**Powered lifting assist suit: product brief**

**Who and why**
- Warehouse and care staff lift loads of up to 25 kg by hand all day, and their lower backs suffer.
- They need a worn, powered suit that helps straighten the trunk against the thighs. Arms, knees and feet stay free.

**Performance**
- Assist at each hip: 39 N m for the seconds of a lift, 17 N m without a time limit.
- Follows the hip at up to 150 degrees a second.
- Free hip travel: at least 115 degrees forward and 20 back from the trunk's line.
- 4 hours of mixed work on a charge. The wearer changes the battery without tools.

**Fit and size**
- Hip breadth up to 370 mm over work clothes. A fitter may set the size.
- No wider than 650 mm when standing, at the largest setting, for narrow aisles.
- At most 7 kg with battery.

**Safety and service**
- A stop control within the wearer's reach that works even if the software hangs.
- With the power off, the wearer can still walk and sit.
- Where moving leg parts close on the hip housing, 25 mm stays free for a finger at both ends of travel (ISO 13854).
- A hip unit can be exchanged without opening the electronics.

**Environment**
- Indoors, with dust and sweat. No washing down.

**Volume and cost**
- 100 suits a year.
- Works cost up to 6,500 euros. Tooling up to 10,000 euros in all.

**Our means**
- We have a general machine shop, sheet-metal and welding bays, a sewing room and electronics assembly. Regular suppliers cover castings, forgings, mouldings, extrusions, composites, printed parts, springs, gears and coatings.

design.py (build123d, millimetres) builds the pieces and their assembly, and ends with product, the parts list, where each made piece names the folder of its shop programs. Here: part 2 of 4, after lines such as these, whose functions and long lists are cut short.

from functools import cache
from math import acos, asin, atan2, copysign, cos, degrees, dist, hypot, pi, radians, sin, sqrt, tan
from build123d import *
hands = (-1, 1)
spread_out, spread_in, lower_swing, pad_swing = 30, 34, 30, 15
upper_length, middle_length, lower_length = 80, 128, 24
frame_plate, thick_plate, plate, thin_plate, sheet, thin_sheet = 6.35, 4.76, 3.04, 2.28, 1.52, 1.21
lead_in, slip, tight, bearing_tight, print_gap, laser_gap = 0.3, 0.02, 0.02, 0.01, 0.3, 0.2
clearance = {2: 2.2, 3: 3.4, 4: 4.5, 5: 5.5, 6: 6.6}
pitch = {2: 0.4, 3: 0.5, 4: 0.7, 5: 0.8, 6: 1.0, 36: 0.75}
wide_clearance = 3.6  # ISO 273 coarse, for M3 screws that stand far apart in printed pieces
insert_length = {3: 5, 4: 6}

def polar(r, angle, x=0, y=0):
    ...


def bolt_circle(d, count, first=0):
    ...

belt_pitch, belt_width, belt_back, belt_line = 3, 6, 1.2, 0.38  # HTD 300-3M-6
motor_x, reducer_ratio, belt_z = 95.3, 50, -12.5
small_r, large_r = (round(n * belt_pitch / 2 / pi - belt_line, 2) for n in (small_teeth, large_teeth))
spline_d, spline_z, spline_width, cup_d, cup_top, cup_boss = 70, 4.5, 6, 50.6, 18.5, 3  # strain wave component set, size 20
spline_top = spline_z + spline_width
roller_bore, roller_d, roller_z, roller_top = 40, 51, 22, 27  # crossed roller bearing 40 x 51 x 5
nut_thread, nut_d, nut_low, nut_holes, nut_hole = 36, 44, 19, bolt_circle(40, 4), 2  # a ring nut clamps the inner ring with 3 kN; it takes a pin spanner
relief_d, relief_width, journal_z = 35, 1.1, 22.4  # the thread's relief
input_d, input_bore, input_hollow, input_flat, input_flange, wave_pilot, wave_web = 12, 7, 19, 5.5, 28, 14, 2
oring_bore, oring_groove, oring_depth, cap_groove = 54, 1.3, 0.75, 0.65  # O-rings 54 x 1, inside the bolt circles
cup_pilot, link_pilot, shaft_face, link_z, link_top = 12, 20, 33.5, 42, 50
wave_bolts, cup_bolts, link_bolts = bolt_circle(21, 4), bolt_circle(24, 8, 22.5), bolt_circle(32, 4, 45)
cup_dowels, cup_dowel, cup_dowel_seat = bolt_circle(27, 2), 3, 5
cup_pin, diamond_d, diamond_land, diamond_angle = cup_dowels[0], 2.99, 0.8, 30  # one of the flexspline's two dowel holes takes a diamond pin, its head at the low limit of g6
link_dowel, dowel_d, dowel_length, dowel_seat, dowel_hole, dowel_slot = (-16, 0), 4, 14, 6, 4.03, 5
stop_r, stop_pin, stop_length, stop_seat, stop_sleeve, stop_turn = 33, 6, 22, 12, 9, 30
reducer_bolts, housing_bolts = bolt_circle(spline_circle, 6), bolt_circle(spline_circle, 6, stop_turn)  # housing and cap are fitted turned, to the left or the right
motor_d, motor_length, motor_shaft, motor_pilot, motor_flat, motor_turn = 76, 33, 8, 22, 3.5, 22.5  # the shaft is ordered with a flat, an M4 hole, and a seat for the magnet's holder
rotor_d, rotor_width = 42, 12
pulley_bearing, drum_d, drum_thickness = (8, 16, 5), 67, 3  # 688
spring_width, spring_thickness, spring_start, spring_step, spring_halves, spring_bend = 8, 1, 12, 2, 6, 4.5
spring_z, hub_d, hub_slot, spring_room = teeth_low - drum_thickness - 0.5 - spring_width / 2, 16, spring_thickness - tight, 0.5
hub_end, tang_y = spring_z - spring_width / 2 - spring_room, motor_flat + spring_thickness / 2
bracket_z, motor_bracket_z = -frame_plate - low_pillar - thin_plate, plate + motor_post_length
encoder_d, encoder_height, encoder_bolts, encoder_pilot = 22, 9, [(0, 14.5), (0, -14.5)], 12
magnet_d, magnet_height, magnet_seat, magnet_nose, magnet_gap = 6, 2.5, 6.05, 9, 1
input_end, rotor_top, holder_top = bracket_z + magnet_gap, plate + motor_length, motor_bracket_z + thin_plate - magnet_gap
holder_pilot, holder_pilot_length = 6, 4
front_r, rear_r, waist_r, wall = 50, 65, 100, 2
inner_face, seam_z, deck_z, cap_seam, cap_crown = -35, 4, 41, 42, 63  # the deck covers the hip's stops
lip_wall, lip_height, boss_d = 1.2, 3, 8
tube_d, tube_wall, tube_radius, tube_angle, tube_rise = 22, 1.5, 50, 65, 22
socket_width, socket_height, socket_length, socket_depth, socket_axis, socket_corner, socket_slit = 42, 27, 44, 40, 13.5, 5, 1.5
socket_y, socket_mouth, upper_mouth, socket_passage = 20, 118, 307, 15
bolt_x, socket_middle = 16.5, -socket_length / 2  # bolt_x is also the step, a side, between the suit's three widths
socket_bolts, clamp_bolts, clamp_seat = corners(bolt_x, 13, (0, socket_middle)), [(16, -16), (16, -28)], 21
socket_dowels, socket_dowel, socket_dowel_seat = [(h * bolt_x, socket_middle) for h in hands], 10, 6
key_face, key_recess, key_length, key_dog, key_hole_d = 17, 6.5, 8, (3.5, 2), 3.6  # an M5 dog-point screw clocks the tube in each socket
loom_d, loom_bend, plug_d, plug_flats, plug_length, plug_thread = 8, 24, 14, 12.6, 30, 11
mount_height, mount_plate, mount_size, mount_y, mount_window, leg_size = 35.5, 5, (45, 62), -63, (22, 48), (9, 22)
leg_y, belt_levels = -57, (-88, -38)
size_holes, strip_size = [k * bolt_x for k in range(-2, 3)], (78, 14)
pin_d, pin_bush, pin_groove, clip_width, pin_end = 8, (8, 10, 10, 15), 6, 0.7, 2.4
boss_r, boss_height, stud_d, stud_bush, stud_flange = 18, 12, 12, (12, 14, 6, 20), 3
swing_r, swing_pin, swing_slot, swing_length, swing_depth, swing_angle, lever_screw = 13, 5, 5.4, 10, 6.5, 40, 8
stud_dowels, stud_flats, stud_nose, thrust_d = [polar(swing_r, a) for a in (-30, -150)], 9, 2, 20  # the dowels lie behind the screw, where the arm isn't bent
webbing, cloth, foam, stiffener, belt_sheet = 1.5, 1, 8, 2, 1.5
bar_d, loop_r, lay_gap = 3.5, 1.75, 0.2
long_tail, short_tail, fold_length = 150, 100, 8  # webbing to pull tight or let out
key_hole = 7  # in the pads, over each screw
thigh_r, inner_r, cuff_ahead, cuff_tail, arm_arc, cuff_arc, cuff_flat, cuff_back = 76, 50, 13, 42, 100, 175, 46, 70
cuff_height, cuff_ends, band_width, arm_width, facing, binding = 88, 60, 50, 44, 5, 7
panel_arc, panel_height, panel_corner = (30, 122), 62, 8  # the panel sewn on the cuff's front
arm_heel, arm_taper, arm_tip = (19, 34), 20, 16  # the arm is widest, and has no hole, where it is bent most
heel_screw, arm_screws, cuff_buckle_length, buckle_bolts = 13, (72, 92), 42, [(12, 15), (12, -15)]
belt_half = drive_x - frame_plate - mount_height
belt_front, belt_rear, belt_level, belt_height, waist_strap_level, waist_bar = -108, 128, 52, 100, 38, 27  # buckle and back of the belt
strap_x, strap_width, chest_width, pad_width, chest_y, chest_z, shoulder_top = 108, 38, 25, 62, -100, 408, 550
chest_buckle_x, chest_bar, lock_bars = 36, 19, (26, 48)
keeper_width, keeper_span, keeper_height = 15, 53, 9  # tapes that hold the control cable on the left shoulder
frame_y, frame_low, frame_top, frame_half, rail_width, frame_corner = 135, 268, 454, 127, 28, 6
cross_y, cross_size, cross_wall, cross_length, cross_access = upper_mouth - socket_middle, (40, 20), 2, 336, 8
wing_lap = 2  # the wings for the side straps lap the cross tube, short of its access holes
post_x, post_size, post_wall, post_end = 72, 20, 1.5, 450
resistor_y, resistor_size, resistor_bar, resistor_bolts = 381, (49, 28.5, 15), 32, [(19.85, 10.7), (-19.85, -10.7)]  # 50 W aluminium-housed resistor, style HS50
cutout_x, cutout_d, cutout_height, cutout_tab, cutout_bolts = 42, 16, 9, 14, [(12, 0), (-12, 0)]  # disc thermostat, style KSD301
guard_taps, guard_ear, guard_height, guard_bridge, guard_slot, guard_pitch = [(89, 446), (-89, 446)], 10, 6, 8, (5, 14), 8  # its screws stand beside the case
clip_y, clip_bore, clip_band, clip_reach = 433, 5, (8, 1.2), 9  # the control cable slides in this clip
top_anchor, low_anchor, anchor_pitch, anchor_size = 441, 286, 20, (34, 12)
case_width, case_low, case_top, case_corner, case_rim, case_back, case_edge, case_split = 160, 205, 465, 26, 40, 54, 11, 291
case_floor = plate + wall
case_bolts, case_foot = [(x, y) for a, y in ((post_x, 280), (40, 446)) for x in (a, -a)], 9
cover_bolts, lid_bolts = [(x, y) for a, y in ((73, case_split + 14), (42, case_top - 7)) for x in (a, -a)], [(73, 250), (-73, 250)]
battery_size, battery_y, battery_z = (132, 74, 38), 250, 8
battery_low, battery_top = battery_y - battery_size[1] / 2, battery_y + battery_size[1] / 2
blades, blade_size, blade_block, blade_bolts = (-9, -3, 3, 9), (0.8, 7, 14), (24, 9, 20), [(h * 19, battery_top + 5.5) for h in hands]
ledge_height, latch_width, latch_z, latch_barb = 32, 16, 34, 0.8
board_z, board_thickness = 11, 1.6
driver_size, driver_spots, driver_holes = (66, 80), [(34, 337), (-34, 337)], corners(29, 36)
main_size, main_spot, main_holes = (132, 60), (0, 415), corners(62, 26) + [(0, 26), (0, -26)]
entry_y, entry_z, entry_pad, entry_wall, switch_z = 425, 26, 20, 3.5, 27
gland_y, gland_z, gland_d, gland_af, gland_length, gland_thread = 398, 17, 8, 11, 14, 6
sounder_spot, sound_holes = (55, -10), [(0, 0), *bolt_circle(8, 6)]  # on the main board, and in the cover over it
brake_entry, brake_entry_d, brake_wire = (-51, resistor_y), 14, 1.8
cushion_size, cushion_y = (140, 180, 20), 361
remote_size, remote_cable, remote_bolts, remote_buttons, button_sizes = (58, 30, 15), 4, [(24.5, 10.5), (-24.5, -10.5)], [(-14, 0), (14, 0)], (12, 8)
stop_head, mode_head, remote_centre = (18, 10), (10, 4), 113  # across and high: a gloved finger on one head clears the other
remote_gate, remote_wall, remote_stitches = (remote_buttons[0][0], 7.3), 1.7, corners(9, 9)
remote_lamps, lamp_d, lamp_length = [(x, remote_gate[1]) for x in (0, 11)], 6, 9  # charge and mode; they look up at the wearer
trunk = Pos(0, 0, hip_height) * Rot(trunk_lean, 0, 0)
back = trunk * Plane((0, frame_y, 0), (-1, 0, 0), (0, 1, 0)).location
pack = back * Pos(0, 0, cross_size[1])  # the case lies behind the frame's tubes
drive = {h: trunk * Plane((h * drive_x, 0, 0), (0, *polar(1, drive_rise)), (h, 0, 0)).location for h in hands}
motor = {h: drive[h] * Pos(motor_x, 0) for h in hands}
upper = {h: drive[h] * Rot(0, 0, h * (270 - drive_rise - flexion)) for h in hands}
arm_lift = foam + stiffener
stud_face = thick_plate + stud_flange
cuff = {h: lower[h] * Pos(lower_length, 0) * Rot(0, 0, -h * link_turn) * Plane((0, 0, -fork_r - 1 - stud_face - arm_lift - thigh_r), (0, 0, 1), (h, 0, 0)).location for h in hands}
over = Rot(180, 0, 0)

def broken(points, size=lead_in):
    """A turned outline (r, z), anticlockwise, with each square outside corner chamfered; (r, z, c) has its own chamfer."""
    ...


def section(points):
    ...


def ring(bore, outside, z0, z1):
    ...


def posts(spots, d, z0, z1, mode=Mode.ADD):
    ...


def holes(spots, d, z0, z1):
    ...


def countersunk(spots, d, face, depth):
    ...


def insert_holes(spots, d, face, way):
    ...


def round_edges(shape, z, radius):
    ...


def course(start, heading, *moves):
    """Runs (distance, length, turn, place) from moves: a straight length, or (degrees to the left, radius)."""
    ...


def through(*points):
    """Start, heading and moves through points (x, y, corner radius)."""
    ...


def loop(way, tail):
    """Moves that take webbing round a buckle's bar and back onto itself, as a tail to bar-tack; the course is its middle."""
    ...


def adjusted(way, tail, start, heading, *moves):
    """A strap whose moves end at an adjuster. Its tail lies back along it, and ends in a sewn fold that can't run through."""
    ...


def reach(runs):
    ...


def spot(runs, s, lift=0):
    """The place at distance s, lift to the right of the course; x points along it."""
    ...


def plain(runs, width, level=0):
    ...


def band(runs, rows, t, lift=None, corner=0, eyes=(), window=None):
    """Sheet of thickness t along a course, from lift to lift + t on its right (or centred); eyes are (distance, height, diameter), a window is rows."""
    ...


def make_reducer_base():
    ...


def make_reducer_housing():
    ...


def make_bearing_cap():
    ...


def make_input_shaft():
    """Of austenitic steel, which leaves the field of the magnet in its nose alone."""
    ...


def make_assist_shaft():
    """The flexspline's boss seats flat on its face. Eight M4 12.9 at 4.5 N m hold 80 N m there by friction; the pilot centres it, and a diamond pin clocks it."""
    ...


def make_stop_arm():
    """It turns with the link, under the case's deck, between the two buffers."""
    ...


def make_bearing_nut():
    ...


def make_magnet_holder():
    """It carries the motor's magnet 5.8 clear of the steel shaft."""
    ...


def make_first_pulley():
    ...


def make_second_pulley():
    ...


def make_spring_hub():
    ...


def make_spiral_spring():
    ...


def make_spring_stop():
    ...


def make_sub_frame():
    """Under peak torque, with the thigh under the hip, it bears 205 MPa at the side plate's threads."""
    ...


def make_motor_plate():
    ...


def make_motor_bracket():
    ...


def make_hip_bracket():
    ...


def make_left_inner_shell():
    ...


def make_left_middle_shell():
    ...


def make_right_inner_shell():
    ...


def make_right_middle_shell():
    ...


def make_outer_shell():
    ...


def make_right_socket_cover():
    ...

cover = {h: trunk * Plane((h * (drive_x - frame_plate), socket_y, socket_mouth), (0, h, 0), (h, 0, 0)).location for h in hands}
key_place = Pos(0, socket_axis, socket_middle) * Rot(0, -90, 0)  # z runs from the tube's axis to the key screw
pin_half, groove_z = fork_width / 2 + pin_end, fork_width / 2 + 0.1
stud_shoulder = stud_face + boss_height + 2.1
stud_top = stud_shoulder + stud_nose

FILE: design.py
stud_outline = broken([(0, thick_plate), (boss_r, thick_plate), (boss_r, stud_face), (stud_d / 2 - slip, stud_face), (stud_d / 2 - slip, stud_top, 0.5), (0, stud_top)])


def pin_outline(stock=0):
    r = (pin_d - slip) / 2 + stock
    return broken([(0, -pin_half), (r, -pin_half), (r, pin_half), (0, pin_half)], 0.5 + stock)


def make_hinge_pin():
    with BuildPart() as part:
        revolve(section(pin_outline()), Axis.Z)
        for way in (1, -1):
            revolve(ring(pin_groove, pin_d + 1, way * groove_z, way * (groove_z + clip_width + 0.1)), Axis.Z, mode=Mode.SUBTRACT)
    return part.part


def make_cuff_stud():
    with BuildPart() as part:
        revolve(section(stud_outline), Axis.Z)
        holes([(0, 0)], 6, thick_plate, stud_top)
        holes(stud_dowels, swing_pin + slip, thick_plate, stud_face)
        ends = pad_swing - degrees((swing_slot - swing_pin) / 2 / swing_r)
        with BuildSketch(Plane.XY.offset(thick_plate)):
            SlotArc(Edge.make_circle(swing_r, start_angle=swing_angle - ends, end_angle=swing_angle + ends), swing_slot)
        extrude(amount=stud_flange, mode=Mode.SUBTRACT)
        with Locations(*[(h * (stud_flats / 2 + 1), 0, stud_shoulder) for h in hands]):
            Box(2, stud_d, stud_nose, align=(Align.CENTER, Align.CENTER, Align.MIN), mode=Mode.SUBTRACT)
    return part.part


def make_thrust_washer():
    """It turns with the stud's flats, so nothing rubs on the release lever."""
    with BuildPart() as part:
        with BuildSketch() as eye:
            Circle((stud_d + laser_gap) / 2)
            Rectangle(stud_flats + laser_gap, thrust_d, mode=Mode.INTERSECT)
        posts([(0, 0)], thrust_d, 0, thin_plate)
        extrude(eye.sketch, thin_plate, mode=Mode.SUBTRACT)
    return part.part


# ======== Thigh cuff: z along the thigh, x outward, y forward. The course is the pad's inner face.
cuff_course = course((thigh_r, -cuff_tail), 90, cuff_tail + cuff_ahead, (arm_arc, thigh_r), (cuff_arc - arm_arc, inner_r), 62)


def round_cuff(angle):
    return cuff_tail + cuff_ahead + radians(min(angle, arm_arc)) * thigh_r + radians(max(0, angle - arm_arc)) * inner_r


cuff_shape = [(12, cuff_ends + 6), (28, cuff_height - 5), (46, cuff_height), (122, cuff_height), (146, cuff_height - 5), (168, cuff_ends + 6)]  # degrees round the front, height


def cuff_rows(inset, *ends):
    return [(s, inset - h / 2, h / 2 - inset) for s, h in sorted([*((round_cuff(a), h) for a, h in cuff_shape), *((s, cuff_ends) for s in ends)])]


def arm_rows(grow):
    return [(s, -w / 2 - grow, w / 2 + grow) for s, w in ((cuff_tail - arm_heel[0], arm_heel[1]), (cuff_tail, arm_width), (round_cuff(arm_taper), arm_width), (round_cuff(arm_arc) + grow, arm_tip))]


cuff_end = round_cuff(cuff_arc) + cuff_flat
arm_eyes = [(s, 0, 4) for s in (cuff_tail - heel_screw, *map(round_cuff, arm_screws))]
shell_eyes = [(cuff_tail, 0, key_hole), *[(s, z, clearance[4]) for s, z, d in arm_eyes], *[(round_cuff(cuff_arc) + 2 + s, z, clearance[3]) for s, z in buckle_bolts]]
bands = {
    "cuff_pad": dict(runs=cuff_course, rows=cuff_rows(-1, 0, cuff_end), t=foam, lift=0, corner=12, eyes=[(s, z, key_hole) for s, z, d in shell_eyes]),
    "thigh_shell": dict(runs=cuff_course, rows=cuff_rows(1, 1, cuff_end - 1), t=stiffener, lift=foam, corner=10, eyes=shell_eyes),
    "cuff_arm": dict(runs=cuff_course, rows=arm_rows(0), t=thick_plate, lift=arm_lift, eyes=[*[(cuff_tail + y, x, swing_pin - tight) for x, y in stud_dowels], *arm_eyes]),
    "cuff_cover": dict(runs=cuff_course, rows=cuff_rows(0), t=cloth, lift=arm_lift + facing, corner=8),
    "cuff_binding": dict(runs=cuff_course, rows=cuff_rows(0), t=cloth, lift=arm_lift + facing + cloth, corner=8,
                         window=[(s - binding * (s == cuff_rows(0)[-1][0]), low, high) for s, low, high in cuff_rows(binding, cuff_tail)]),  # the cover's bound edge
    "cuff_panel": dict(runs=cuff_course, rows=[(round_cuff(a), -panel_height / 2, panel_height / 2) for a in panel_arc], t=cloth, lift=arm_lift + facing + cloth, corner=panel_corner),
    "cuff_filler": dict(runs=cuff_course, rows=cuff_rows(1), t=facing, lift=arm_lift, window=arm_rows(0.5)),
}
buckle_place = spot(cuff_course, round_cuff(cuff_arc) + 2, arm_lift + webbing / 2) * Rot(90, 0, 0)
band_bar, band_lead = (tuple(spot(cuff_course, round_cuff(cuff_arc) + 2 + cuff_buckle_length + s, arm_lift + webbing / 2).position)[:2] for s in (0, 10))
band_x = thigh_r + arm_lift + webbing / 2
band_corner = (band_bar[0] + (band_lead[0] - band_bar[0]) * (-cuff_back - 6 - band_bar[1]) / (band_lead[1] - band_bar[1]), -cuff_back - 6, 34)
band_course = adjusted(1, long_tail, *through((band_x, -20), (band_x, -cuff_back - 6, 42), band_corner, band_bar))
bands["cuff_band"] = dict(runs=band_course, rows=plain(band_course, band_width), t=webbing)

# ======== Waist belt. The course is the stiffener's outer face, from the buckle round the wearer's left.
belt_side = [(115, belt_front, 90), (belt_half, -62, 55), (belt_half, 80, 70), (105, belt_rear, 100)]
belt_course = course(*through((0, belt_front), *belt_side, *[(-x, y, r) for x, y, r in belt_side[::-1]], (0, belt_front)))
belt_flat, belt_tip = belt_course[4][0], belt_course[2][0] + 1
belt_axis = belt_flat - belt_course[4][3].position.Y


def belt_rows(inset):
    low, high = belt_level - belt_height / 2, belt_level + belt_height / 2
    half = [(belt_tip + inset, low + 7, low + 66), (belt_flat, low, high), (belt_course[5][0], low, high), (belt_course[8][0], low, high + 14)]
    return [(s, a + inset, b - inset) for s, a, b in half + [(reach(belt_course) - s, a, b) for s, a, b in half[::-1]]]


belt_eyes = [(belt_axis + socket_y - bolt_x + x, socket_mouth + y, clearance[4]) for x in size_holes for y in belt_levels]
belt_eyes += [(reach(belt_course) - s, z, d) for s, z, d in belt_eyes]
pad_eyes = [(s, z, max(d, key_hole)) for s, z, d in belt_eyes]
belt_vents = [(reach(belt_course) / 2 + 31 * k, belt_level + 7 + z, 25) for k in range(-2, 3) for z in (-19, 19)]
waist_course = adjusted(1, short_tail, *through((belt_half + webbing / 2, -36), (belt_half + webbing / 2, belt_side[1][1] - 0.34, belt_side[1][2] + webbing / 2),
                                                (belt_side[0][0] + 0.28, belt_front - webbing / 2, belt_side[0][2] + webbing / 2), (waist_bar, belt_front - webbing / 2)))
bands |= {
    "waist_stiffener": dict(runs=belt_course, rows=belt_rows(2), t=belt_sheet, lift=-belt_sheet, corner=6, eyes=belt_eyes + belt_vents),
    "waist_pad": dict(runs=belt_course, rows=belt_rows(0), t=foam, lift=-belt_sheet - foam, corner=7, eyes=pad_eyes),
    "waist_lining": dict(runs=belt_course, rows=belt_rows(2), t=cloth, lift=-belt_sheet - foam - cloth, corner=6, eyes=pad_eyes),
    "waist_strap": dict(runs=waist_course, rows=[(s, -band_width / 2, band_width / 2) for s in (16, reach(waist_course))], t=webbing),
}

# ======== Harness. Shoulder courses lie in the trunk's side view (x back, y up) and are the middle of the webbing.
shoulder_points = [(frame_y - webbing / 2, top_anchor - 14), (frame_y - webbing / 2, 470, 36), (40, shoulder_top - 14, 110), (-34, shoulder_top, 50), (chest_y, 432, 20), (chest_y, chest_z - 20)]
shoulder_course = course(*through(*shoulder_points))
slope_s = shoulder_course[6][0]
top_bar, low_bar = (tuple(spot(shoulder_course, slope_s + s).position)[:2] for s in lock_bars)
strap_course = adjusted(-1, long_tail, *through(*shoulder_points[:4], top_bar))
tab_course = course(*through(shoulder_points[5], shoulder_points[4], low_bar), *loop(1, 12))
side_course = course(*through((strap_x - strap_width / 2, chest_y + webbing), (148, chest_y + webbing, 34), (178, -42, 90), (178, 72, 90), (146, frame_y - webbing / 2, 26), (strap_x - strap_width / 2, frame_y - webbing / 2)))
side_rows = [(0, 396, 426), (20, 378, 420), (side_course[2][0], 326, 372), (side_course[4][0], 268, 309), (side_course[5][0], 258, 296), (side_course[8][0], low_anchor - 19, low_anchor + 19), (reach(side_course), low_anchor - 19, low_anchor + 19)]
chest_front = chest_y - webbing
long_course = adjusted(-1, short_tail, (-strap_x - 16, chest_front), 0, strap_x + 16 + chest_buckle_x - chest_bar)
short_end = remote_centre + remote_size[0] / 2 - 2
short_course = course((short_end, chest_front), 180, short_end - chest_buckle_x - chest_bar, *loop(1, 16))


def pad_rows(inset):
    shape = [(shoulder_course[2][0] + 4 + inset, pad_width - 14), (shoulder_course[3][0], pad_width), (slope_s, pad_width), (slope_s + 66 - inset, pad_width - 12)]
    return [(s, inset - w / 2, w / 2 - inset) for s, w in shape]


anchor_eyes = (anchor_pitch / 2, -anchor_pitch / 2)
keeper_side = [(keeper_span / 2, cloth / 2), (strap_width / 2 + 3, cloth / 2, 1.6), (strap_width / 2 + 1, keeper_height, 3)]
keeper_course = course(*through(*keeper_side, *[(-x, *rest) for x, *rest in keeper_side[::-1]]))
keeper_spots = (shoulder_course[4][0] + shoulder_course[4][1] / 2, shoulder_course[3][0] - 35)
bands |= {
    "shoulder_strap": dict(runs=strap_course, rows=plain(strap_course, strap_width), t=webbing, eyes=[(14, z, clearance[3]) for z in anchor_eyes]),
    "harness_tab": dict(runs=tab_course, rows=plain(tab_course, strap_width), t=webbing),
    "cable_keeper": dict(runs=keeper_course, rows=plain(keeper_course, keeper_width), t=cloth),
    "shoulder_face": dict(runs=shoulder_course, rows=pad_rows(3), t=cloth, lift=-webbing / 2 - cloth, corner=13),
    "shoulder_pad": dict(runs=shoulder_course, rows=pad_rows(0), t=foam, lift=-webbing / 2 - cloth - foam, corner=16),
    "shoulder_lining": dict(runs=shoulder_course, rows=pad_rows(3), t=cloth, lift=-webbing / 2 - 2 * cloth - foam, corner=13),
    "left_side_strap": dict(runs=side_course, rows=side_rows, t=webbing, eyes=[(reach(side_course) - strap_width / 2, low_anchor + z, clearance[3]) for z in anchor_eyes]),
    "long_chest_strap": dict(runs=long_course, rows=plain(long_course, chest_width, chest_z), t=webbing),
    "short_chest_strap": dict(runs=short_course, rows=plain(short_course, chest_width, chest_z), t=webbing),
}
bands["right_side_strap"] = bands["left_side_strap"] | dict(rows=[(s, -b, -a) for s, a, b in side_rows], eyes=[(s, -z, d) for s, z, d in bands["left_side_strap"]["eyes"]])
sleeve_course = course((0.2, 0), 0, cushion_size[0] / 2 - 0.2, (180, cushion_size[2] / 2), cushion_size[0], (180, cushion_size[2] / 2), cushion_size[0] / 2 - 0.2)
bands["cushion_cover"] = dict(runs=sleeve_course, rows=plain(sleeve_course, cushion_size[1]), t=cloth, lift=0)


def make_cuff_pad():
    return band(**bands["cuff_pad"])


def make_thigh_shell():
    return band(**bands["thigh_shell"])


def make_cuff_arm():
    with BuildPart() as part:
        add(band(**bands["cuff_arm"]))
        with Locations(Plane((thigh_r + arm_lift, 0, 0), z_dir=(-1, 0, 0))):
            countersunk([(0, 0)], 6, 0, thick_plate)
    return part.part


def make_cuff_cover():
    return band(**bands["cuff_cover"])


def make_cuff_binding():
    return band(**bands["cuff_binding"])


def make_cuff_panel():
    return band(**bands["cuff_panel"])


def make_cuff_filler():
    return band(**bands["cuff_filler"])


def make_cuff_band():
    return band(**bands["cuff_band"])


def make_waist_stiffener():
    return band(**bands["waist_stiffener"])


def make_waist_pad():
    return band(**bands["waist_pad"])


def make_waist_lining():
    return band(**bands["waist_lining"])


def make_waist_strap():
    return band(**bands["waist_strap"])


def make_shoulder_strap():
    return band(**bands["shoulder_strap"])


def make_harness_tab():
    return band(**bands["harness_tab"])


def make_cable_keeper():
    return band(**bands["cable_keeper"])


def make_shoulder_face():
    return band(**bands["shoulder_face"])


def make_shoulder_pad():
    return band(**bands["shoulder_pad"])


def make_shoulder_lining():
    return band(**bands["shoulder_lining"])


def make_left_side_strap():
    return band(**bands["left_side_strap"])


def make_right_side_strap():
    return band(**bands["right_side_strap"])


def make_long_chest_strap():
    return band(**bands["long_chest_strap"])


def make_short_chest_strap():
    return band(**bands["short_chest_strap"])


def make_cushion_cover():
    return band(**bands["cushion_cover"])


def make_cushion_foam():
    with BuildPart() as part:
        Box(*cushion_size, align=(Align.CENTER, Align.CENTER, Align.MIN))
    return part.part


def make_cushion_end():
    with BuildPart() as part:
        with BuildSketch():
            SlotCenterToCenter(cushion_size[0], cushion_size[2] + 2 * cloth)
        extrude(amount=cloth)
    return part.part


def make_strap_anchor():
    with BuildPart() as part:
        with BuildSketch():
            RectangleRounded(*anchor_size, 5)
        extrude(amount=plate)
        holes([(x, 0) for x in anchor_eyes], clearance[3], 0, plate)
    return part.part


# ======== Back unit
cross_columns = [h * (strap_x + bolt_x * k) for h in hands for k in range(-1, 4)]  # the sockets stand in any of three places a side
cross_bolts, cross_dowels = [(x, upper_mouth - y) for x in cross_columns for _, y in socket_bolts[1:3]], [(x, cross_y) for x in cross_columns]
post_low, resistor_taps = cross_y + cross_size[0] / 2, [(x, resistor_y + y) for x, y in resistor_bolts]
cable_x = remote_centre + remote_gate[0]  # the control cable's line over the left shoulder
cutout_taps, clip_tap = [(cutout_x + x, resistor_y + y) for x, y in cutout_bolts], (-cable_x - clip_reach, clip_y)
anchor_taps = [(h * strap_x + x, top_anchor - 16 * row) for h in hands for x in anchor_eyes for row in range(3)] + [(h * strap_x, low_anchor + y) for h in hands for y in anchor_eyes]


def make_back_frame():
    """The front plate of the welded frame: it carries the straps, the cushion, and the brake resistor with its cut-out."""
    inner, outer, low_wing, top_wing = post_x - rail_width / 2, post_x + rail_width / 2, cross_y - cross_size[0] / 2 + wing_lap, top_anchor - 40
    half = [(frame_half, frame_low), (frame_half, low_wing), (outer, low_wing), (outer, top_wing - 20), (frame_half, top_wing), (frame_half, frame_top)]
    with BuildPart() as part:
        with BuildSketch() as sketch:
            Polygon(*half, *[(-x, y) for x, y in half[::-1]], align=None)
            fillet(sketch.vertices(), frame_corner)
            for low, high in ((frame_low + 8, resistor_y - resistor_bar / 2), (resistor_y + resistor_bar / 2, frame_top - 15)):
                with Locations((0, (low + high) / 2)):
                    RectangleRounded(2 * inner, high - low, frame_corner, mode=Mode.SUBTRACT)
            for y, length in ((cross_y, cross_size[0] - 4), ((post_low + post_end) / 2, post_end - post_low - 10)):
                with Locations(*[(h * post_x, y) for h in hands]):
                    SlotOverall(length, 13, rotation=90, mode=Mode.SUBTRACT)
        extrude(amount=plate)
        holes([*anchor_taps, *case_bolts, *resistor_taps, *cutout_taps, *guard_taps, clip_tap], 3, 0, plate)
    return part.part


def make_cross_tube():
    """It takes the difference between the hips' torques: 0.3 degrees of twist at the rated 17 N m."""
    front, rear = plate, plate + cross_size[1]
    with BuildPart() as part:
        with BuildSketch(Plane.YZ):
            with Locations((cross_y, (front + rear) / 2)):
                Rectangle(*cross_size)
                Rectangle(*[size - 2 * cross_wall for size in cross_size], mode=Mode.SUBTRACT)
        extrude(amount=cross_length / 2, both=True)
        holes(cross_bolts, clearance[4], rear - cross_wall, rear)
        holes(cross_dowels, dowel_hole, rear - cross_wall, rear)
        holes(cross_bolts, cross_access, front, front + cross_wall)  # the screws' heads pass these
        chamfer(part.edges().filter_by(GeomType.CIRCLE).filter_by(lambda e: not front + 0.1 < e.arc_center.Z < rear - 0.1), lead_in)  # the spare holes lie open to the hand
    return part.part


def make_frame_post():
    with BuildPart() as part:
        with BuildSketch():
            Rectangle(post_size, post_size)
            Rectangle(post_size - 2 * post_wall, post_size - 2 * post_wall, mode=Mode.SUBTRACT)
        extrude(amount=post_end - post_low)
    return part.part


def make_resistor_guard():
    """It keeps fingers out of the gap above the brake resistor, and lifts off with the case in place."""
    low, depth = post_end + 2 + print_gap, cross_size[1] - print_gap  # over the posts' plugs
    with BuildPart() as part:
        with Locations((0, low, plate)):
            Box(2 * post_x - post_size, guard_height, depth, align=(Align.CENTER, Align.MIN, Align.MIN))
            Box(2 * guard_taps[0][0], guard_height, guard_bridge, align=(Align.CENTER, Align.MIN, Align.MIN))
        with Locations(*[(guard_pitch * k, low, plate + depth / 2) for k in range(-7, 8)]):
            Box(guard_slot[0], 3 * guard_height, guard_slot[1], mode=Mode.SUBTRACT)
        with BuildSketch(Plane.XY.offset(plate)):
            with Locations(*[(x, low + guard_height) for x, y in guard_taps]):
                RectangleRounded(guard_ear, low + guard_height - guard_taps[0][1] + guard_ear / 2, 3, align=(Align.CENTER, Align.MAX))
        extrude(amount=wall)
        holes(guard_taps, wide_clearance, plate, plate + wall)
    return part.part


def case_outline(inset, z):
    with BuildSketch(Plane.XY.offset(z)) as sketch:
        with Locations((0, (case_low + case_top) / 2)):
            RectangleRounded(case_width - 2 * inset, case_top - case_low - 2 * inset, case_corner - inset)
    return sketch.sketch


driver_bolts = [(a + x, b + y) for a, b in driver_spots for x, y in driver_holes]
main_bolts = [(main_spot[0] + x, main_spot[1] + y) for x, y in main_holes]
board_bolts = driver_bolts + main_bolts + blade_bolts
lid_seat = {1: case_rim + 7, -1: case_rim + 8.5}  # cover and battery lid


def make_back_case():
    bay = battery_size[0] / 2 + 0.5
    with BuildPart() as part:
        extrude(case_outline(0, plate), case_rim - plate)
        round_edges(part, plate, 3)
        extrude(case_outline(wall, case_floor), case_rim, mode=Mode.SUBTRACT)
        posts(case_bolts, case_foot, plate - cross_size[1], plate)
        for y, length in ((battery_top + 1.5, case_width - wall), (battery_low - 1.5, 100)):  # battery bay
            with Locations((0, y, case_floor)):
                Box(length, wall, ledge_height, align=(Align.CENTER, Align.CENTER, Align.MIN))
        with Locations(*[(h * (latch_width / 2 + 0.5), battery_low - 1.5, case_floor + 1) for h in hands]):
            Box(1, wall, ledge_height, align=(Align.CENTER, Align.CENTER, Align.MIN), mode=Mode.SUBTRACT)
        with BuildSketch(Plane.YZ):  # the latch: a tongue of the ledge, with a barb and a thumb tab
            tongue = [(-0.5, 0), (latch_barb, 0), (latch_barb, 0.6), (-0.5, 3), (-0.5, 8), (-1.5, 12), (-0.5 - wall, 12), (-0.5 - wall, 0)]
            Polygon(*[(battery_low + y, latch_z + z) for y, z in tongue], align=None)
        extrude(amount=latch_width / 2, both=True)
        with Locations(*[(h * 30, case_low + 1, case_floor) for h in hands]):
            Box(wall, battery_low - case_low - 2, ledge_height - 2, align=(Align.CENTER, Align.MIN, Align.MIN))  # props of the ledge
        with Locations(*[(h * (bay + 5.75), battery_y + y, case_floor) for h in hands for y in (-18, 18)]):
            Box(11.5, wall, 26, align=(Align.CENTER, Align.CENTER, Align.MIN))
        with Locations(*[(x, battery_y, case_floor) for x in (-55, -20, 20, 55)]):
            Box(3, battery_size[1] + 2, battery_z - case_floor, align=(Align.CENTER, Align.CENTER, Align.MIN))  # rails
        posts(cover_bolts + lid_bolts, 11, case_floor, case_rim - lip_height - print_gap)
        insert_holes(cover_bolts, 3, case_rim - lip_height - print_gap, -1)
        insert_holes(lid_bolts, 4, case_rim - lip_height - print_gap, -1)
        posts(board_bolts, 7.5, case_floor, board_z)
        holes(board_bolts, 4, case_floor, board_z)
        holes(case_bolts, clearance[3], plate - cross_size[1], case_floor)
        holes([brake_entry], brake_entry_d, plate, case_floor)
        with Locations((0, battery_top + 1.5, case_floor)):
            Box(blade_block[0] + 2 * print_gap, wall + 1, ledge_height, align=(Align.CENTER, Align.CENTER, Align.MIN), mode=Mode.SUBTRACT)  # way for the pack's connector
        with Locations(Plane.YZ):
            for h in hands:
                posts([(entry_y, entry_z)], entry_pad, h * (case_width / 2 - entry_wall), h * case_width / 2)
            holes([(gland_y, gland_z)], gland_d + print_gap, -case_width / 2, wall - case_width / 2)
        with BuildSketch(Plane.YZ):
            with Locations((entry_y, entry_z)):
                Circle((plug_d + print_gap) / 2)
                Rectangle(plug_flats + print_gap, entry_pad, mode=Mode.INTERSECT)  # flats clock the hips' sockets
        extrude(amount=case_width / 2, both=True, mode=Mode.SUBTRACT)
        with Locations((0, case_top, switch_z)):
            Box(19.2, 6, 12.9, mode=Mode.SUBTRACT)  # rocker switch
    return part.part


def case_lid(side, bolts, hole):
    """The part of the domed back above (1) or below (-1) the split."""
    seat = case_rim - lip_height - print_gap
    with BuildPart() as skin:
        extrude(case_outline(0, seat), case_back - seat)
        round_edges(skin, case_back, case_edge)
    with BuildPart() as room:
        extrude(case_outline(wall, seat), case_back - wall - seat)
        round_edges(room, case_back - wall, case_edge - wall)
    with BuildPart() as part:
        add(skin.part)
        add(room.part, mode=Mode.SUBTRACT)
        split(bisect_by=Plane.XY.offset(case_rim))
        extrude(case_outline(wall + print_gap, case_rim - lip_height), lip_height)
        extrude(case_outline(wall / 2, case_rim), 2)
        extrude(case_outline(wall + print_gap + lip_wall, case_rim - lip_height), lip_height + 2, mode=Mode.SUBTRACT)
        posts(bolts, 9, seat, case_rim)
        posts(bolts, 12, case_rim, case_back)
        add(skin.part, mode=Mode.INTERSECT)
        holes(bolts, hole, seat, case_back)
        holes(bolts, 6.2 if side > 0 else 8.6, lid_seat[side], case_back)
        if side < 0:
            with Locations(*[(x, battery_y, case_back - 1) for x in (-40, 0, 40)]):
                Box(3, 56, case_back - 1 - battery_z - battery_size[2] - 0.2, align=(Align.CENTER, Align.CENTER, Align.MAX))  # ribs that hold the pack down
        else:
            with BuildSketch(Plane.XY.offset(case_back)):
                with Locations(*[(x, case_split + 26 + 8 * k) for x in (-30, 30) for k in range(5)]):
                    SlotOverall(40, 2.5)
            extrude(amount=-wall, mode=Mode.SUBTRACT)  # vents over the drivers
            holes([(main_spot[0] + sounder_spot[0] + x, main_spot[1] + sounder_spot[1] + y) for x, y in sound_holes], 2, case_back - wall, case_back)
        split(bisect_by=Plane((0, case_split + side * print_gap, 0), z_dir=(0, side, 0)))
    return part.part


def make_case_cover():
    return case_lid(1, cover_bolts, wide_clearance)


def make_battery_lid():
    return case_lid(-1, lid_bolts, clearance[4])


def bare_board(size, spots):
    with BuildPart() as part:
        with BuildSketch():
            Rectangle(*size)
        extrude(amount=board_thickness)
        holes(spots, 3.2, 0, board_thickness)
    return part.part


def make_main_board():
    return bare_board(main_size, main_holes)


def make_driver_board():
    return bare_board(driver_size, driver_holes)


def make_control_base():
    with BuildPart() as part:
        with BuildSketch():
            RectangleRounded(*remote_size[:2], 7)
        extrude(amount=1.5)
        posts(remote_bolts, 7, 1.5, 8)
        holes(remote_bolts, 4, 1.5, 8)
        holes(remote_stitches, 2, 0, 1.5)
    return part.part


def make_control_housing():
    w, h, top = remote_size
    with BuildPart() as part:
        with BuildSketch(Plane.XY.offset(1.5)):
            RectangleRounded(w + 2, h + 2, 8)
        extrude(amount=top - 1.5)
        round_edges(part, top, 2.5)
        with BuildSketch(Plane.XY.offset(1.5)):
            RectangleRounded(w + 2 - 2 * remote_wall, h + 2 - 2 * remote_wall, 4)
        extrude(amount=top - 1.5 - wall, mode=Mode.SUBTRACT)
        posts(remote_bolts, 7.6, 8, top - wall)
        holes(remote_bolts, clearance[3], 8, top)
        holes(remote_bolts, 6.2, 11, top)
        for at, d in zip(remote_buttons, button_sizes):
            holes([at], d + print_gap, top - wall, top)
        with Locations(Plane.XZ):
            holes([remote_gate], gland_d + print_gap, -h / 2 + 2, -h / 2 - 2)
            holes(remote_lamps, lamp_d + print_gap, -h / 2 + 2, -h / 2 - 2)
    return part.part


# ======== Bought parts
def hexagon(af, z):
    with BuildSketch(Plane.XY.offset(z)) as sketch:
        RegularPolygon(af / 2, 6, major_radius=False)
    return sketch.sketch


@cache
def screw(standard, d, length):
    """ISO4762 cap head, ISO7380 button head, ISO10642 countersunk, ISO4026 set screw."""
    r, tip = d / 2, 0.12 * d
    cap, dome_r = {2: 1.9, 3: 2.75, 4: 3.5, 5: 4.25, 6: 5}[d], 0.95 * d
    head, top, key = {
        "ISO4762": ([(r, 0), (cap, 0), (cap, 0.9 * d), (0.9 * cap, d)], d, {2: 1.5, 3: 2.5, 4: 3, 5: 4}),
        "ISO7380": ([(r, 0), (dome_r, 0), (dome_r, 0.08 * d), (0.9 * dome_r, 0.22 * d), (0.45 * dome_r, 0.55 * d)], 0.55 * d, {3: 2, 4: 2.5, 5: 3}),
        "ISO10642": ([(r, -0.62 * d), (1.12 * d, 0)], 0, {3: 2, 4: 2.5, 5: 3, 6: 4}),
        "ISO4026": ([(r, 0)], 0, {3: 1.5, 4: 2, 5: 2.5})}[standard]
    with BuildPart() as part:
        revolve(section([(0, -length), (r - tip, -length), (r, tip - length), *head, (0, top)]), Axis.Z)
        extrude(hexagon(key[d], top), -0.45 * d, mode=Mode.SUBTRACT)
    return part.part


@cache
def sleeve(bore, outside, z0, z1):
    with BuildPart() as part:
        revolve(ring(bore, outside, z0, z1), Axis.Z)
    return part.part


@cache
def dowel(d, length):
    with BuildPart() as part:
        revolve(section(broken([(0, 0), (d / 2, 0), (d / 2, length), (0, length)])), Axis.Z)
    return part.part


def diamond_pin():
    """Its head stands on z = 0 and bears on two lands, at +y and -y; along x it gives way."""
    r, edge = diamond_d / 2, diamond_land / 2
    height = sqrt(r * r - edge * edge)
    side = edge + height * tan(radians(diamond_angle))
    tip = side / tan(radians(diamond_angle))
    with BuildPart() as part:
        add(dowel(cup_dowel, cup_boss + cup_dowel_seat))
        with BuildSketch():
            Circle(cup_dowel)
            Polygon((side, 0), (0, tip), (-side, 0), (0, -tip), align=None, mode=Mode.SUBTRACT)
        extrude(amount=cup_boss, mode=Mode.SUBTRACT)
        revolve(ring(diamond_d, 2 * cup_dowel, 0, cup_boss), Axis.Z, mode=Mode.SUBTRACT)
    return part.part


@cache
def flanged_bush(bore, outside, length, flange):
    """The flange lies on z = 0 to 1."""
    with BuildPart() as part:
        revolve(section([(bore / 2 + slip, 1 - length), (outside / 2, 1 - length), (outside / 2, 0), (flange / 2, 0), (flange / 2, 1), (bore / 2 + slip, 1)]), Axis.Z)
    return part.part


@cache
def pillar(d, length, stud):
    with BuildPart() as part:
        extrude(hexagon({3: 5.5, 4: 7}[d], 0), length)
        posts([(0, 0)], d, -stud, 0)
        holes([(0, 0)], d, length - 8, length)
    return part.part


def bearing_ring(size, outer):
    bore, outside, width = size
    between = bore + 0.325 * (outside - bore)
    return sleeve(between + 0.1, outside, 0, width) if outer else sleeve(bore, between, 0, width)


def e_clip():
    with BuildPart() as part:
        revolve(ring(pin_groove, 12, 0, clip_width), Axis.Z)
        with Locations((4, 0, 0)):
            Box(8, 5.2, 4, mode=Mode.SUBTRACT)
    return part.part


def o_ring():
    with BuildPart() as part:
        Torus(oring_bore / 2 + 0.5, 0.5)
    return part.part


def circular_spline():
    with BuildPart() as part:
        revolve(ring(cup_d + 0.4, spline_d - slip, spline_z, spline_top), Axis.Z)
        holes(reducer_bolts, 4.3, spline_z, spline_top)
    return part.part


def flexspline():
    r, floor = cup_d / 2, cup_top - cup_boss
    with BuildPart() as part:
        revolve(section([(r - 0.5, spline_z + 0.5), (r, spline_z + 0.5), (r, cup_top - 0.5), (16, cup_top - 0.5), (16, cup_top), (cup_pilot / 2, cup_top), (cup_pilot / 2, floor),
                         (16, floor), (16, cup_top - 1), (r - 0.5, cup_top - 1)]), Axis.Z)
        holes(cup_bolts, clearance[4], floor, cup_top)
        holes(cup_dowels, cup_dowel + slip, floor, cup_top)
    return part.part


def wave_generator():
    with BuildPart() as part:
        revolve(ring(wave_pilot, cup_d - 1.2, spline_z + 0.7, spline_top), Axis.Z)
        holes([(0, 0)], input_flange + 2, spline_z, spline_top - wave_web)
        countersunk(wave_bolts, 3, spline_top, wave_web + 1)
    return part.part


def motor_stator():
    """Housing with the wound core, and the socket for phases, Hall sensors and thermistor."""
    top, room = plate + motor_length, rotor_d / 2 + 0.5
    with BuildPart() as part:
        revolve(section([(5.1, plate - 2), (motor_pilot / 2, plate - 2), (motor_pilot / 2, plate), (motor_d / 2, plate), (motor_d / 2, top - 1), (motor_d / 2 - 1, top),
                         (5.1, top), (5.1, top - 8), (room, top - 8), (room, plate + 9), (5.1, plate + 9)]), Axis.Z)
        holes(bolt_circle(40, 4), 4, plate, plate + 7)
        with Locations((0, motor_d / 2 + 4, plate + 2)):
            Box(12, 11, 14, align=(Align.CENTER, Align.CENTER, Align.MIN))
    return part.part


def motor_rotor():
    low, seat, end, r = plate + 11, belt_z + pulley_bearing[2] / 2, hub_end + 0.3, rotor_d / 2
    with BuildPart() as part:
        revolve(section([(0, end), (motor_shaft / 2, end), (motor_shaft / 2, seat), (5, seat), (5, low), (r, low), (r, low + rotor_width), (r - 4, low + rotor_width), (r - 4, low + 2), (5, low + 2),
                         (5, rotor_top), (0, rotor_top)]), Axis.Z)
        with Locations((0, motor_flat, end)):
            Box(motor_shaft, 2, spring_width + 0.4, align=(Align.CENTER, Align.MIN, Align.MIN), mode=Mode.SUBTRACT)
        holes([(0, 0)], 4, end, end + 9)
        holes([(0, 0)], holder_pilot, rotor_top - holder_pilot_length - 1, rotor_top)
    return part.part

def toothed_belt():
    with BuildPart() as part:
        for grow, mode in ((belt_back, Mode.ADD), (0, Mode.SUBTRACT)):
            a, big, small = degrees(acos((large_r - small_r) / motor_x)), large_r + grow, small_r + grow
            with BuildSketch(Plane.XY.offset(belt_z)):
                with BuildLine():
                    ThreePointArc(polar(big, a), (-big, 0), polar(big, -a))
                    Line(polar(big, -a), polar(small, -a, motor_x))
                    ThreePointArc(polar(small, -a, motor_x), (motor_x + small, 0), polar(small, a, motor_x))
                    Line(polar(small, a, motor_x), polar(big, a))
                make_face()
            extrude(amount=belt_width / 2, both=True, mode=mode)
    return part.part


def encoder():
    with BuildPart() as part:
        with BuildSketch():
            SlotCenterToCenter(2 * encoder_bolts[0][1], 7, rotation=90)
        extrude(amount=2)
        posts([(0, 0)], encoder_d, 0, encoder_height)
        revolve(ring(magnet_nose + 1.4, encoder_pilot, -2, 0), Axis.Z)
        with Locations((encoder_d / 2, 0, encoder_height / 2 + 0.5)):
            Box(8, 10, 6)  # keyed socket
        holes(encoder_bolts, clearance[2], 0, 2)
    return part.part


def release_lever():
    with BuildPart() as part:
        revolve(section([(0, -lever_screw), (3, -lever_screw), (3, 0), (9, 0), (9, 1.5), (6.5, 1.5), (6.5, 10), (5, 12), (0, 12)]), Axis.Z)
        for x, z, w, t in ((0, 7, 11, 8), (14, 11, 9, 6), (34, 18, 10, 5), (40, 20, 7, 3.5)):
            with BuildSketch(Plane((x, 0, z), (0, 1, 0), (1, 0, 0))):
                RectangleRounded(w, t, 1.5)
        loft()
    return part.part


def thumb_screw():
    with BuildPart() as part:
        revolve(section([(0, -16), (2, -16), (2, 0), (4, 0), (4, 6), (8, 6), (8, 9.5), (0, 9.5)]), Axis.Z)
        holes(bolt_circle(17, 16), 1.6, 6, 9.5)
    return part.part


def buckle(width, bars, body=None, taps=()):
    """Moulded buckle on the webbing's middle plane z = 0: x along the strap, bars at the given x, and the snap body between."""
    z, ends = webbing / 2 + loop_r, [*bars, *(body or ())]
    x0, x1 = (min(ends) - 3.5 * (min(ends) in bars), max(ends) + 3.5 * (max(ends) in bars))
    with BuildPart() as part:
        with BuildSketch(Plane.XZ.offset(width / 2 + 0.75), Plane.XZ.offset(-width / 2 - 4)):
            with Locations(((x0 + x1) / 2, z)):
                RectangleRounded(x1 - x0, 2 * (z + webbing / 2), 2.5)
        extrude(amount=3.25)
        with Locations(*[Pos(x, 0, z) * Rot(90, 0, 0) for x in bars]):
            Cylinder(bar_d / 2, width + 4)
        if body:
            with BuildSketch(Plane.XZ):
                with Locations((sum(body) / 2, 4.5 - webbing / 2)):
                    RectangleRounded(body[1] - body[0], 9, 3)
            extrude(amount=width / 2 + 2, both=True)
            with Locations(*[(sum(body) / 2, h * (width / 2 + 5), 7) for h in hands]):
                Cylinder(7, 6, mode=Mode.SUBTRACT)  # finger hollows over the prongs
        if taps:
            holes(taps, 3, -webbing / 2, 5.5)
    return part.part


def battery():
    with BuildPart() as part:
        Box(*battery_size, align=(Align.CENTER, Align.CENTER, Align.MIN))
        fillet(part.edges().filter_by(Axis.X), 5)
        with Locations(*[(x, battery_size[1] / 2, 0) for x in blades]):
            Box(blade_size[0], blade_size[1] + 0.5, blade_block[2] - 1, align=(Align.CENTER, Align.MAX, Align.MIN), mode=Mode.SUBTRACT)  # sprung contacts
        with Locations((0, -battery_size[1] / 2, latch_z - battery_z - 0.2)):
            Box(latch_width + 2, 1.5, 4, align=(Align.CENTER, Align.MIN, Align.MIN), mode=Mode.SUBTRACT)  # notch for the latch
    return part.part


def blade_connector():
    """x and z as in the case, y from the pack's top face."""
    top = case_floor + 1 + blade_block[2]
    with BuildPart() as part:
        with Locations((0, 0.5, top)):
            Box(*blade_block, align=(Align.CENTER, Align.MIN, Align.MAX))
        with Locations(*[(x, 0.5, top) for x in blades]):
            Box(*blade_size, align=(Align.CENTER, Align.MAX, Align.MAX))
        with Locations((0, blade_bolts[0][1] - battery_top + 0.5, board_z)):
            Box(2 * blade_bolts[1][0] + 7, 6.4, board_thickness, align=(Align.CENTER, Align.CENTER, Align.MIN))
        holes([(x, y - battery_top) for x, y in blade_bolts], 3.2, board_z, board_z + board_thickness)
    return part.part


def brake_resistor():
    length, width, height = resistor_size
    with BuildPart() as part:
        Box(length, width / 2, height, align=(Align.CENTER, Align.CENTER, Align.MIN))
        with Locations(*[(x, copysign(width / 4, y)) for x, y in resistor_bolts]):
            Box(9, width / 2, 2, align=(Align.CENTER, Align.CENTER, Align.MIN))
        holes(resistor_bolts, 3.2, 0, 2)
    return part.part


def thermal_cutout():
    with BuildPart() as part:
        with BuildSketch():
            SlotCenterToCenter(2 * cutout_bolts[0][0], 7)
        extrude(amount=1)
        posts([(0, 0)], cutout_d, 0, cutout_height)
        posts([(0, 0)], 3, cutout_height, cutout_height + 3)  # reset button
        with Locations((0, 0, cutout_height - 3)):
            Box(4.8, 2 * cutout_tab, 0.8)  # terminals
        holes(cutout_bolts, 3.2, 0, 1)
    return part.part


def cable_clip():
    """The screw stands on z, the cable runs along y."""
    width, t = clip_band
    with BuildPart() as part:
        with BuildSketch(Plane.XZ):
            with Locations((clip_reach, clip_bore / 2 + t)):
                Circle(clip_bore / 2 + t)
                Circle(clip_bore / 2, mode=Mode.SUBTRACT)
            with Locations((-width / 2, 0)):
                Rectangle(clip_reach + width / 2 - t, t, align=(Align.MIN, Align.MIN))
        extrude(amount=width / 2, both=True)
        holes([(0, 0)], clearance[3], 0, t)
    return part.part


@cache
def tube_plug(w, h, t):
    """The cap lies on z = 0 to 2."""
    with BuildPart() as part:
        Box(w, h, 2, align=(Align.CENTER, Align.CENTER, Align.MIN))
        Box(w - 2 * t, h - 2 * t, 6, align=(Align.CENTER, Align.CENTER, Align.MAX))
        Box(w - 2 * t - 3, h - 2 * t - 3, 6, align=(Align.CENTER, Align.CENTER, Align.MAX), mode=Mode.SUBTRACT)
    return part.part


def loom_bush():
    """Its flange lies on z = 0, on the floor of the tube socket."""
    floor, r = socket_depth - socket_length, (socket_passage - 0.1) / 2
    with BuildPart() as part:
        revolve(section([(loom_d / 2, floor - 7), (plug_d / 2, floor - 7), (plug_d / 2, floor), (r, floor), (r, 0), (8.7, 0), (8.7, 1.5), (6, 1.5), (5, 8), (loom_d / 2, 8)]), Axis.Z)
    return part.part


def hip_socket():
    """Its flange lies on z = 0, outside the back case."""
    with BuildPart() as part:
        revolve(section([(0, -plug_thread), (plug_d / 2, -plug_thread), (plug_d / 2, 0), (8.7, 0), (8.7, 1.5), (4.5, 1.5), (4.5, -7), (0, -7)]), Axis.Z)
        with Locations(*[(0, h * (plug_flats / 2 + 1), 0) for h in hands]):
            Box(plug_d, 2, plug_thread, align=(Align.CENTER, Align.CENTER, Align.MAX), mode=Mode.SUBTRACT)
    return part.part


def hip_plug():
    with BuildPart() as part:
        revolve(section([(0, -7), (4.5, -7), (4.5, 1.5), (plug_d / 2, 1.5), (plug_d / 2, plug_length - 8), (loom_d / 2 + 1, plug_length), (0, plug_length)]), Axis.Z)
    return part.part


def key_screw():
    """z = 0 is the dog point's shoulder."""
    with BuildPart() as part:
        revolve(section([(0, -key_dog[1]), (key_dog[0] / 2, -key_dog[1]), (key_dog[0] / 2, 0), (2.1, 0), (2.5, 0.4), (2.5, key_length - key_dog[1]), (0, key_length - key_dog[1])]), Axis.Z)
        extrude(hexagon(2.5, key_length - key_dog[1]), -2.2, mode=Mode.SUBTRACT)
    return part.part


def rocker_switch():
    with BuildPart() as part:
        Box(19, 12.7, 11, align=(Align.CENTER, Align.CENTER, Align.MAX))
        Box(7.8, 4.8, 17.1, align=(Align.CENTER, Align.CENTER, Align.MAX))
        Box(21, 15, 2, align=(Align.CENTER, Align.CENTER, Align.MIN))
        extrude(section([(-8.3, 2), (8.3, 2), (8.3, 5), (-8.3, 3)]), 5, both=True)
    return part.part


def button(d, head, height):
    with BuildPart() as part:
        revolve(section([(0, -10), (d / 2, -10), (d / 2, 0), (d / 2 + 1, 0), (d / 2 + 1, 1.2), (d / 2 - 1, 1.2), (d / 2 - 1, 2.2), (head / 2, 2.2), (head / 2, height - 1.4), (head / 2 - 1.5, height - 0.4), (0, height)]), Axis.Z)
    return part.part


def lamp():
    with BuildPart() as part:
        revolve(section([(0, -lamp_length), (lamp_d / 2, -lamp_length), (lamp_d / 2, 0), (3.8, 0), (3.8, 1), (1.5, 1.5), (1.5, 2.2), (0.9, 3), (0, 3.2)]), Axis.Z)
    return part.part


def cable_gland():
    """Its shoulder lies on z = 0. The cap nut has squeezed the collet and its seal 0.3 into the cable's sheath."""
    with BuildPart() as part:
        posts([(0, 0)], gland_d, -gland_thread, gland_length - 3)
        extrude(hexagon(gland_af, 0), 2.5)
        extrude(hexagon(gland_af, 4), gland_length - 7)
        with Locations((0, 0, gland_length - 3)):
            Cone(gland_af / 2 - 0.2, 3.8, 3, align=(Align.CENTER, Align.CENTER, Align.MIN))
        holes([(0, 0)], remote_cable - 0.3, -gland_thread, gland_length)
        holes([(0, 0)], remote_cable + 1, -gland_thread, gland_length - 5)
    return part.part


def panel_nut(d, af):
    with BuildPart() as part:
        extrude(hexagon(af, 0), -2)
        holes([(0, 0)], d, -2, 0)
    return part.part


def grommet(hole, bore, t=wall, lip=1.5):
    """For a wall from z = 0 to -t."""
    r = hole / 2
    with BuildPart() as part:
        revolve(section([(bore / 2, -t - 1.2), (r + lip, -t - 1.2), (r + lip, -t), (r, -t), (r, 0), (r + max(lip, 1), 0), (r + 0.6, 1.6), (bore / 2, 1.6)]), Axis.Z)
    return part.part


# ======== Where the copies stand: the wearer's right side first
def pair(frames, *spots):
    return [frames[h] * (at(h) if callable(at) else at) for h in hands for at in spots or [Pos()]]


def at_level(spots, z, down=False):
    return [Pos(x, y, z) * (over if down else Rot()) for x, y in spots]


def handed(spots, z, down=False):
    return [lambda h, p=p: at_level([(p[0], h * p[1])], z, down)[0] for p in spots]


def flipped(z0, z1):
    """A flat plate serves both sides: on the right it is turned over."""
    return lambda h: Pos() if h > 0 else Pos(0, 0, z0 + z1) * over


def on_back(spots, z, down=False):
    return [back * at for at in at_level(spots, z, down)]


def in_case(spots, z):
    return [pack * at for at in at_level(spots, z)]


def radial(at):
    return at * Rot(-90, 0, 0)


shoulder = {h: trunk * Plane((h * strap_x, 0, 0), (0, 1, 0), (1, 0, 0)).location for h in hands}
cap = {h: drive[h] * Rot(0, 0, h * stop_turn) for h in hands}
drum = {h: motor[h] * Rot(0, 0, 90 + 90 * h) for h in hands}
coil = {h: motor[h] * Pos(0, 0, spring_z) * Rot(0, 90 + 90 * h, 0) for h in hands}  # each lies so that straightening the hip winds it up
stud = {h: cuff[h] * Pos(thigh_r + arm_lift, 0) * Rot(0, 90, 0) for h in hands}
hinges = [Rot(90, 0, 0), Pos(middle_length, 0) * Rot(90, 0, 0)]
strip_face = -mount_height - belt_sheet
remote = trunk * Plane((remote_centre, chest_front - webbing / 2, chest_z), (1, 0, 0), (0, -1, 0)).location
cushion = back * Pos(0, cushion_y, -cloth) * Rot(-90, 0, 0)
post_top = case_rim - lip_height - print_gap
dome_seat = cap_seam - lip_height - print_gap
entries = {h: pack * Pos(-h * case_width / 2, entry_y, entry_z) * Rot(0, -90 * h, 0) for h in hands}
remote_entry = pack * Pos(-case_width / 2, gland_y, gland_z) * Rot(0, -90, 0)
remote_exit, *lamp_places = (radial(remote * Pos(x, remote_size[1] / 2 + 1, z)) for x, z in (remote_gate, *remote_lamps))
keepers = [shoulder[1] * spot(shoulder_course, s, -webbing / 2) * Plane((0, 0, 0), (0, 0, 1), (1, 0, 0)).location for s in keeper_spots]
socket_floor = Pos(0, socket_axis, -socket_depth)


def front_of(x, y, z):
    return trunk * Plane((x, y, z), (1, 0, 0), (0, -1, 0)).location


def made(maker, material, finish, places, **more):
    return maker, {"folder": maker.__name__[5:], "material": material, "finish": finish, **more}, places


def bought(name, shape, places, **more):
    return shape, {"bought": name, **more}, places


def screws(standard, d, length, places):
    return bought(f"{standard} M{d}x{length}", lambda: screw(standard, d, length), places, finish="blackened steel")


def inserts(d, places):
    return bought(f"INSERT M{d}x{insert_length[d]}", lambda: sleeve(d, d + 1, -insert_length[d], 0), places)


def thread(d, z0, z1, at=(0, 0), male=False):
    return {"male": male, "d": d, "pitch": pitch[d], "from": [*at, z0], "to": [*at, z1]}


def panel_thread(d, z0, z1, male=False):
    return {"male": male, "d": d, "pitch": 0.75, "from": [0, 0, z0], "to": [0, 0, z1]}


def panel_nuts(d, af, places):
    return bought(f"panel nut M{d} x 0.75", lambda: panel_nut(d, af), places, material="brass C360", finish="steel", threads=[panel_thread(d, 0, -2)])


def glands(places):
    return bought("cable gland M8 x 0.75, clamps 3 to 5 mm, holds 50 N", cable_gland, places, material="brass C360", finish="blackened steel", grams=5, threads=[panel_thread(gland_d, 0, -gland_thread, True)])


def dowels(d, length, places):
    return bought(f"ISO2338 {d}x{length}", lambda: dowel(d, length), places)


def socket_pins(sockets):
    return dowels(dowel_d, socket_dowel, pair(sockets, *[radial(Pos(x, socket_dowel_seat - socket_dowel, z)) for x, z in socket_dowels]))


def key_screws(sockets):
    return bought("dog-point set screw M5 x 8, ISO 4028", key_screw, pair(sockets, key_place * Pos(0, 0, tube_d / 2)), material="alloy steel 42CrMo4", finish="blackened steel",
                  threads=[thread(5, key_length - key_dog[1], 0, male=True)])


def tube_plugs(w, h, t, places):
    return bought(f"ribbed tube plug {w} x {h}", lambda: tube_plug(w, h, t), places, material="LDPE", finish=black_plastic)


def hard_dowels(d, length, places):
    return bought(f"hardened dowel pin {d} x {length}, ISO 8734", lambda: dowel(d, length), places, material="bearing steel 100Cr6", finish="blackened steel")


def pillars_of(d, length, stud_length, places):
    return bought(f"aluminium hexagon standoff M{d} x {length}, male-female", lambda: pillar(d, length, stud_length), places, material="aluminium 6061-T6", finish="aluminium",
                  threads=[thread(d, 0, -stud_length, male=True), thread(d, length, length - 8)])


alu, strong_alu, sheet_alu, steel, stainless, nylon = "aluminium 6061-T6", "aluminium 7075-T6", "aluminium 5052-H32", "alloy steel 42CrMo4", "stainless steel 303", "PA12"
black_alu, black_plastic, black_cloth, grey_cloth = "#1c1c1e anodised aluminium", "#202022 plastic", "#232225 fabric", "#353236 fabric"
solder_mask = "#1d6b3c plastic"
motor_name = "flat brushless servo motor 24 V 150 W, 76 x 33, inner rotor 0.2 kg cm2, 0.55 N m, with Hall sensors and thermistor"
reducer_name = "strain wave reducer component set, size 20, 50:1"
roller_name = "crossed roller bearing 40 x 51 x 5"
connector_name = "keyed push-pull connector pair 14 mm, 3 + 13 poles, 10 A"
acetal = dict(material="acetal (POM)", finish=black_plastic)
polyamide = dict(material="PA6-GF30", finish=black_plastic)
rubber = dict(material="rubber NBR", finish="black rubber")
pieces = {
    "Sub-frame": made(make_sub_frame, strong_alu, "aluminium", pair(drive, flipped(-frame_plate, 0))),
    "Reducer base": made(make_reducer_base, strong_alu, "aluminium", pair(drive)),
    "Reducer housing": made(make_reducer_housing, strong_alu, "aluminium", pair(cap)),
    "Bearing cap": made(make_bearing_cap, strong_alu, black_alu, pair(cap)),
    "Input shaft": made(make_input_shaft, stainless, "stainless steel", pair(drive)),
    "Assist shaft": made(make_assist_shaft, steel, "blackened steel", pair(upper), threads=[thread(nut_thread, cup_top, journal_z - relief_width, male=True)]),
    "Stop arm": made(make_stop_arm, strong_alu, "aluminium", pair(upper)),
    "Bearing nut": made(make_bearing_nut, steel, "blackened steel", pair(upper), threads=[thread(nut_thread, nut_low, roller_z)]),
    "Magnet holder": made(make_magnet_holder, alu, "aluminium", pair(motor)),
    "First pulley": made(make_first_pulley, alu, "aluminium", pair(drum)),
    "Second pulley": made(make_second_pulley, alu, "aluminium", pair(drive)),
    "Spring hub": made(make_spring_hub, stainless, "stainless steel", pair(motor)),
    "Spiral spring": made(make_spiral_spring, "stainless spring steel 301", "stainless steel", pair(coil), flexible=True),
    "Spring stop": made(make_spring_stop, "stainless steel 304", "stainless steel", pair(motor, lambda h: Pos(0, 0, hub_end - thin_sheet / 2) * Rot(0, 90 + 90 * h, 0))),
    "Motor plate": made(make_motor_plate, sheet_alu, "aluminium", pair(motor, flipped(0, plate))),
    "Motor bracket": made(make_motor_bracket, sheet_alu, "aluminium", pair(motor, Pos(0, 0, motor_bracket_z))),
    "Hip bracket": made(make_hip_bracket, sheet_alu, "aluminium", pair(drive, Pos(0, 0, bracket_z))),
    "Right inner shell": made(make_right_inner_shell, nylon, black_plastic, [drive[-1]]),
    "Left inner shell": made(make_left_inner_shell, nylon, black_plastic, [drive[1]]),
    "Right middle shell": made(make_right_middle_shell, nylon, black_plastic, [drive[-1]]),
    "Left middle shell": made(make_left_middle_shell, nylon, black_plastic, [drive[1]]),
    "Outer shell": made(make_outer_shell, nylon, black_plastic, pair(motor)),
    "Right socket cover": made(make_right_socket_cover, nylon, black_plastic, [cover[-1]]),
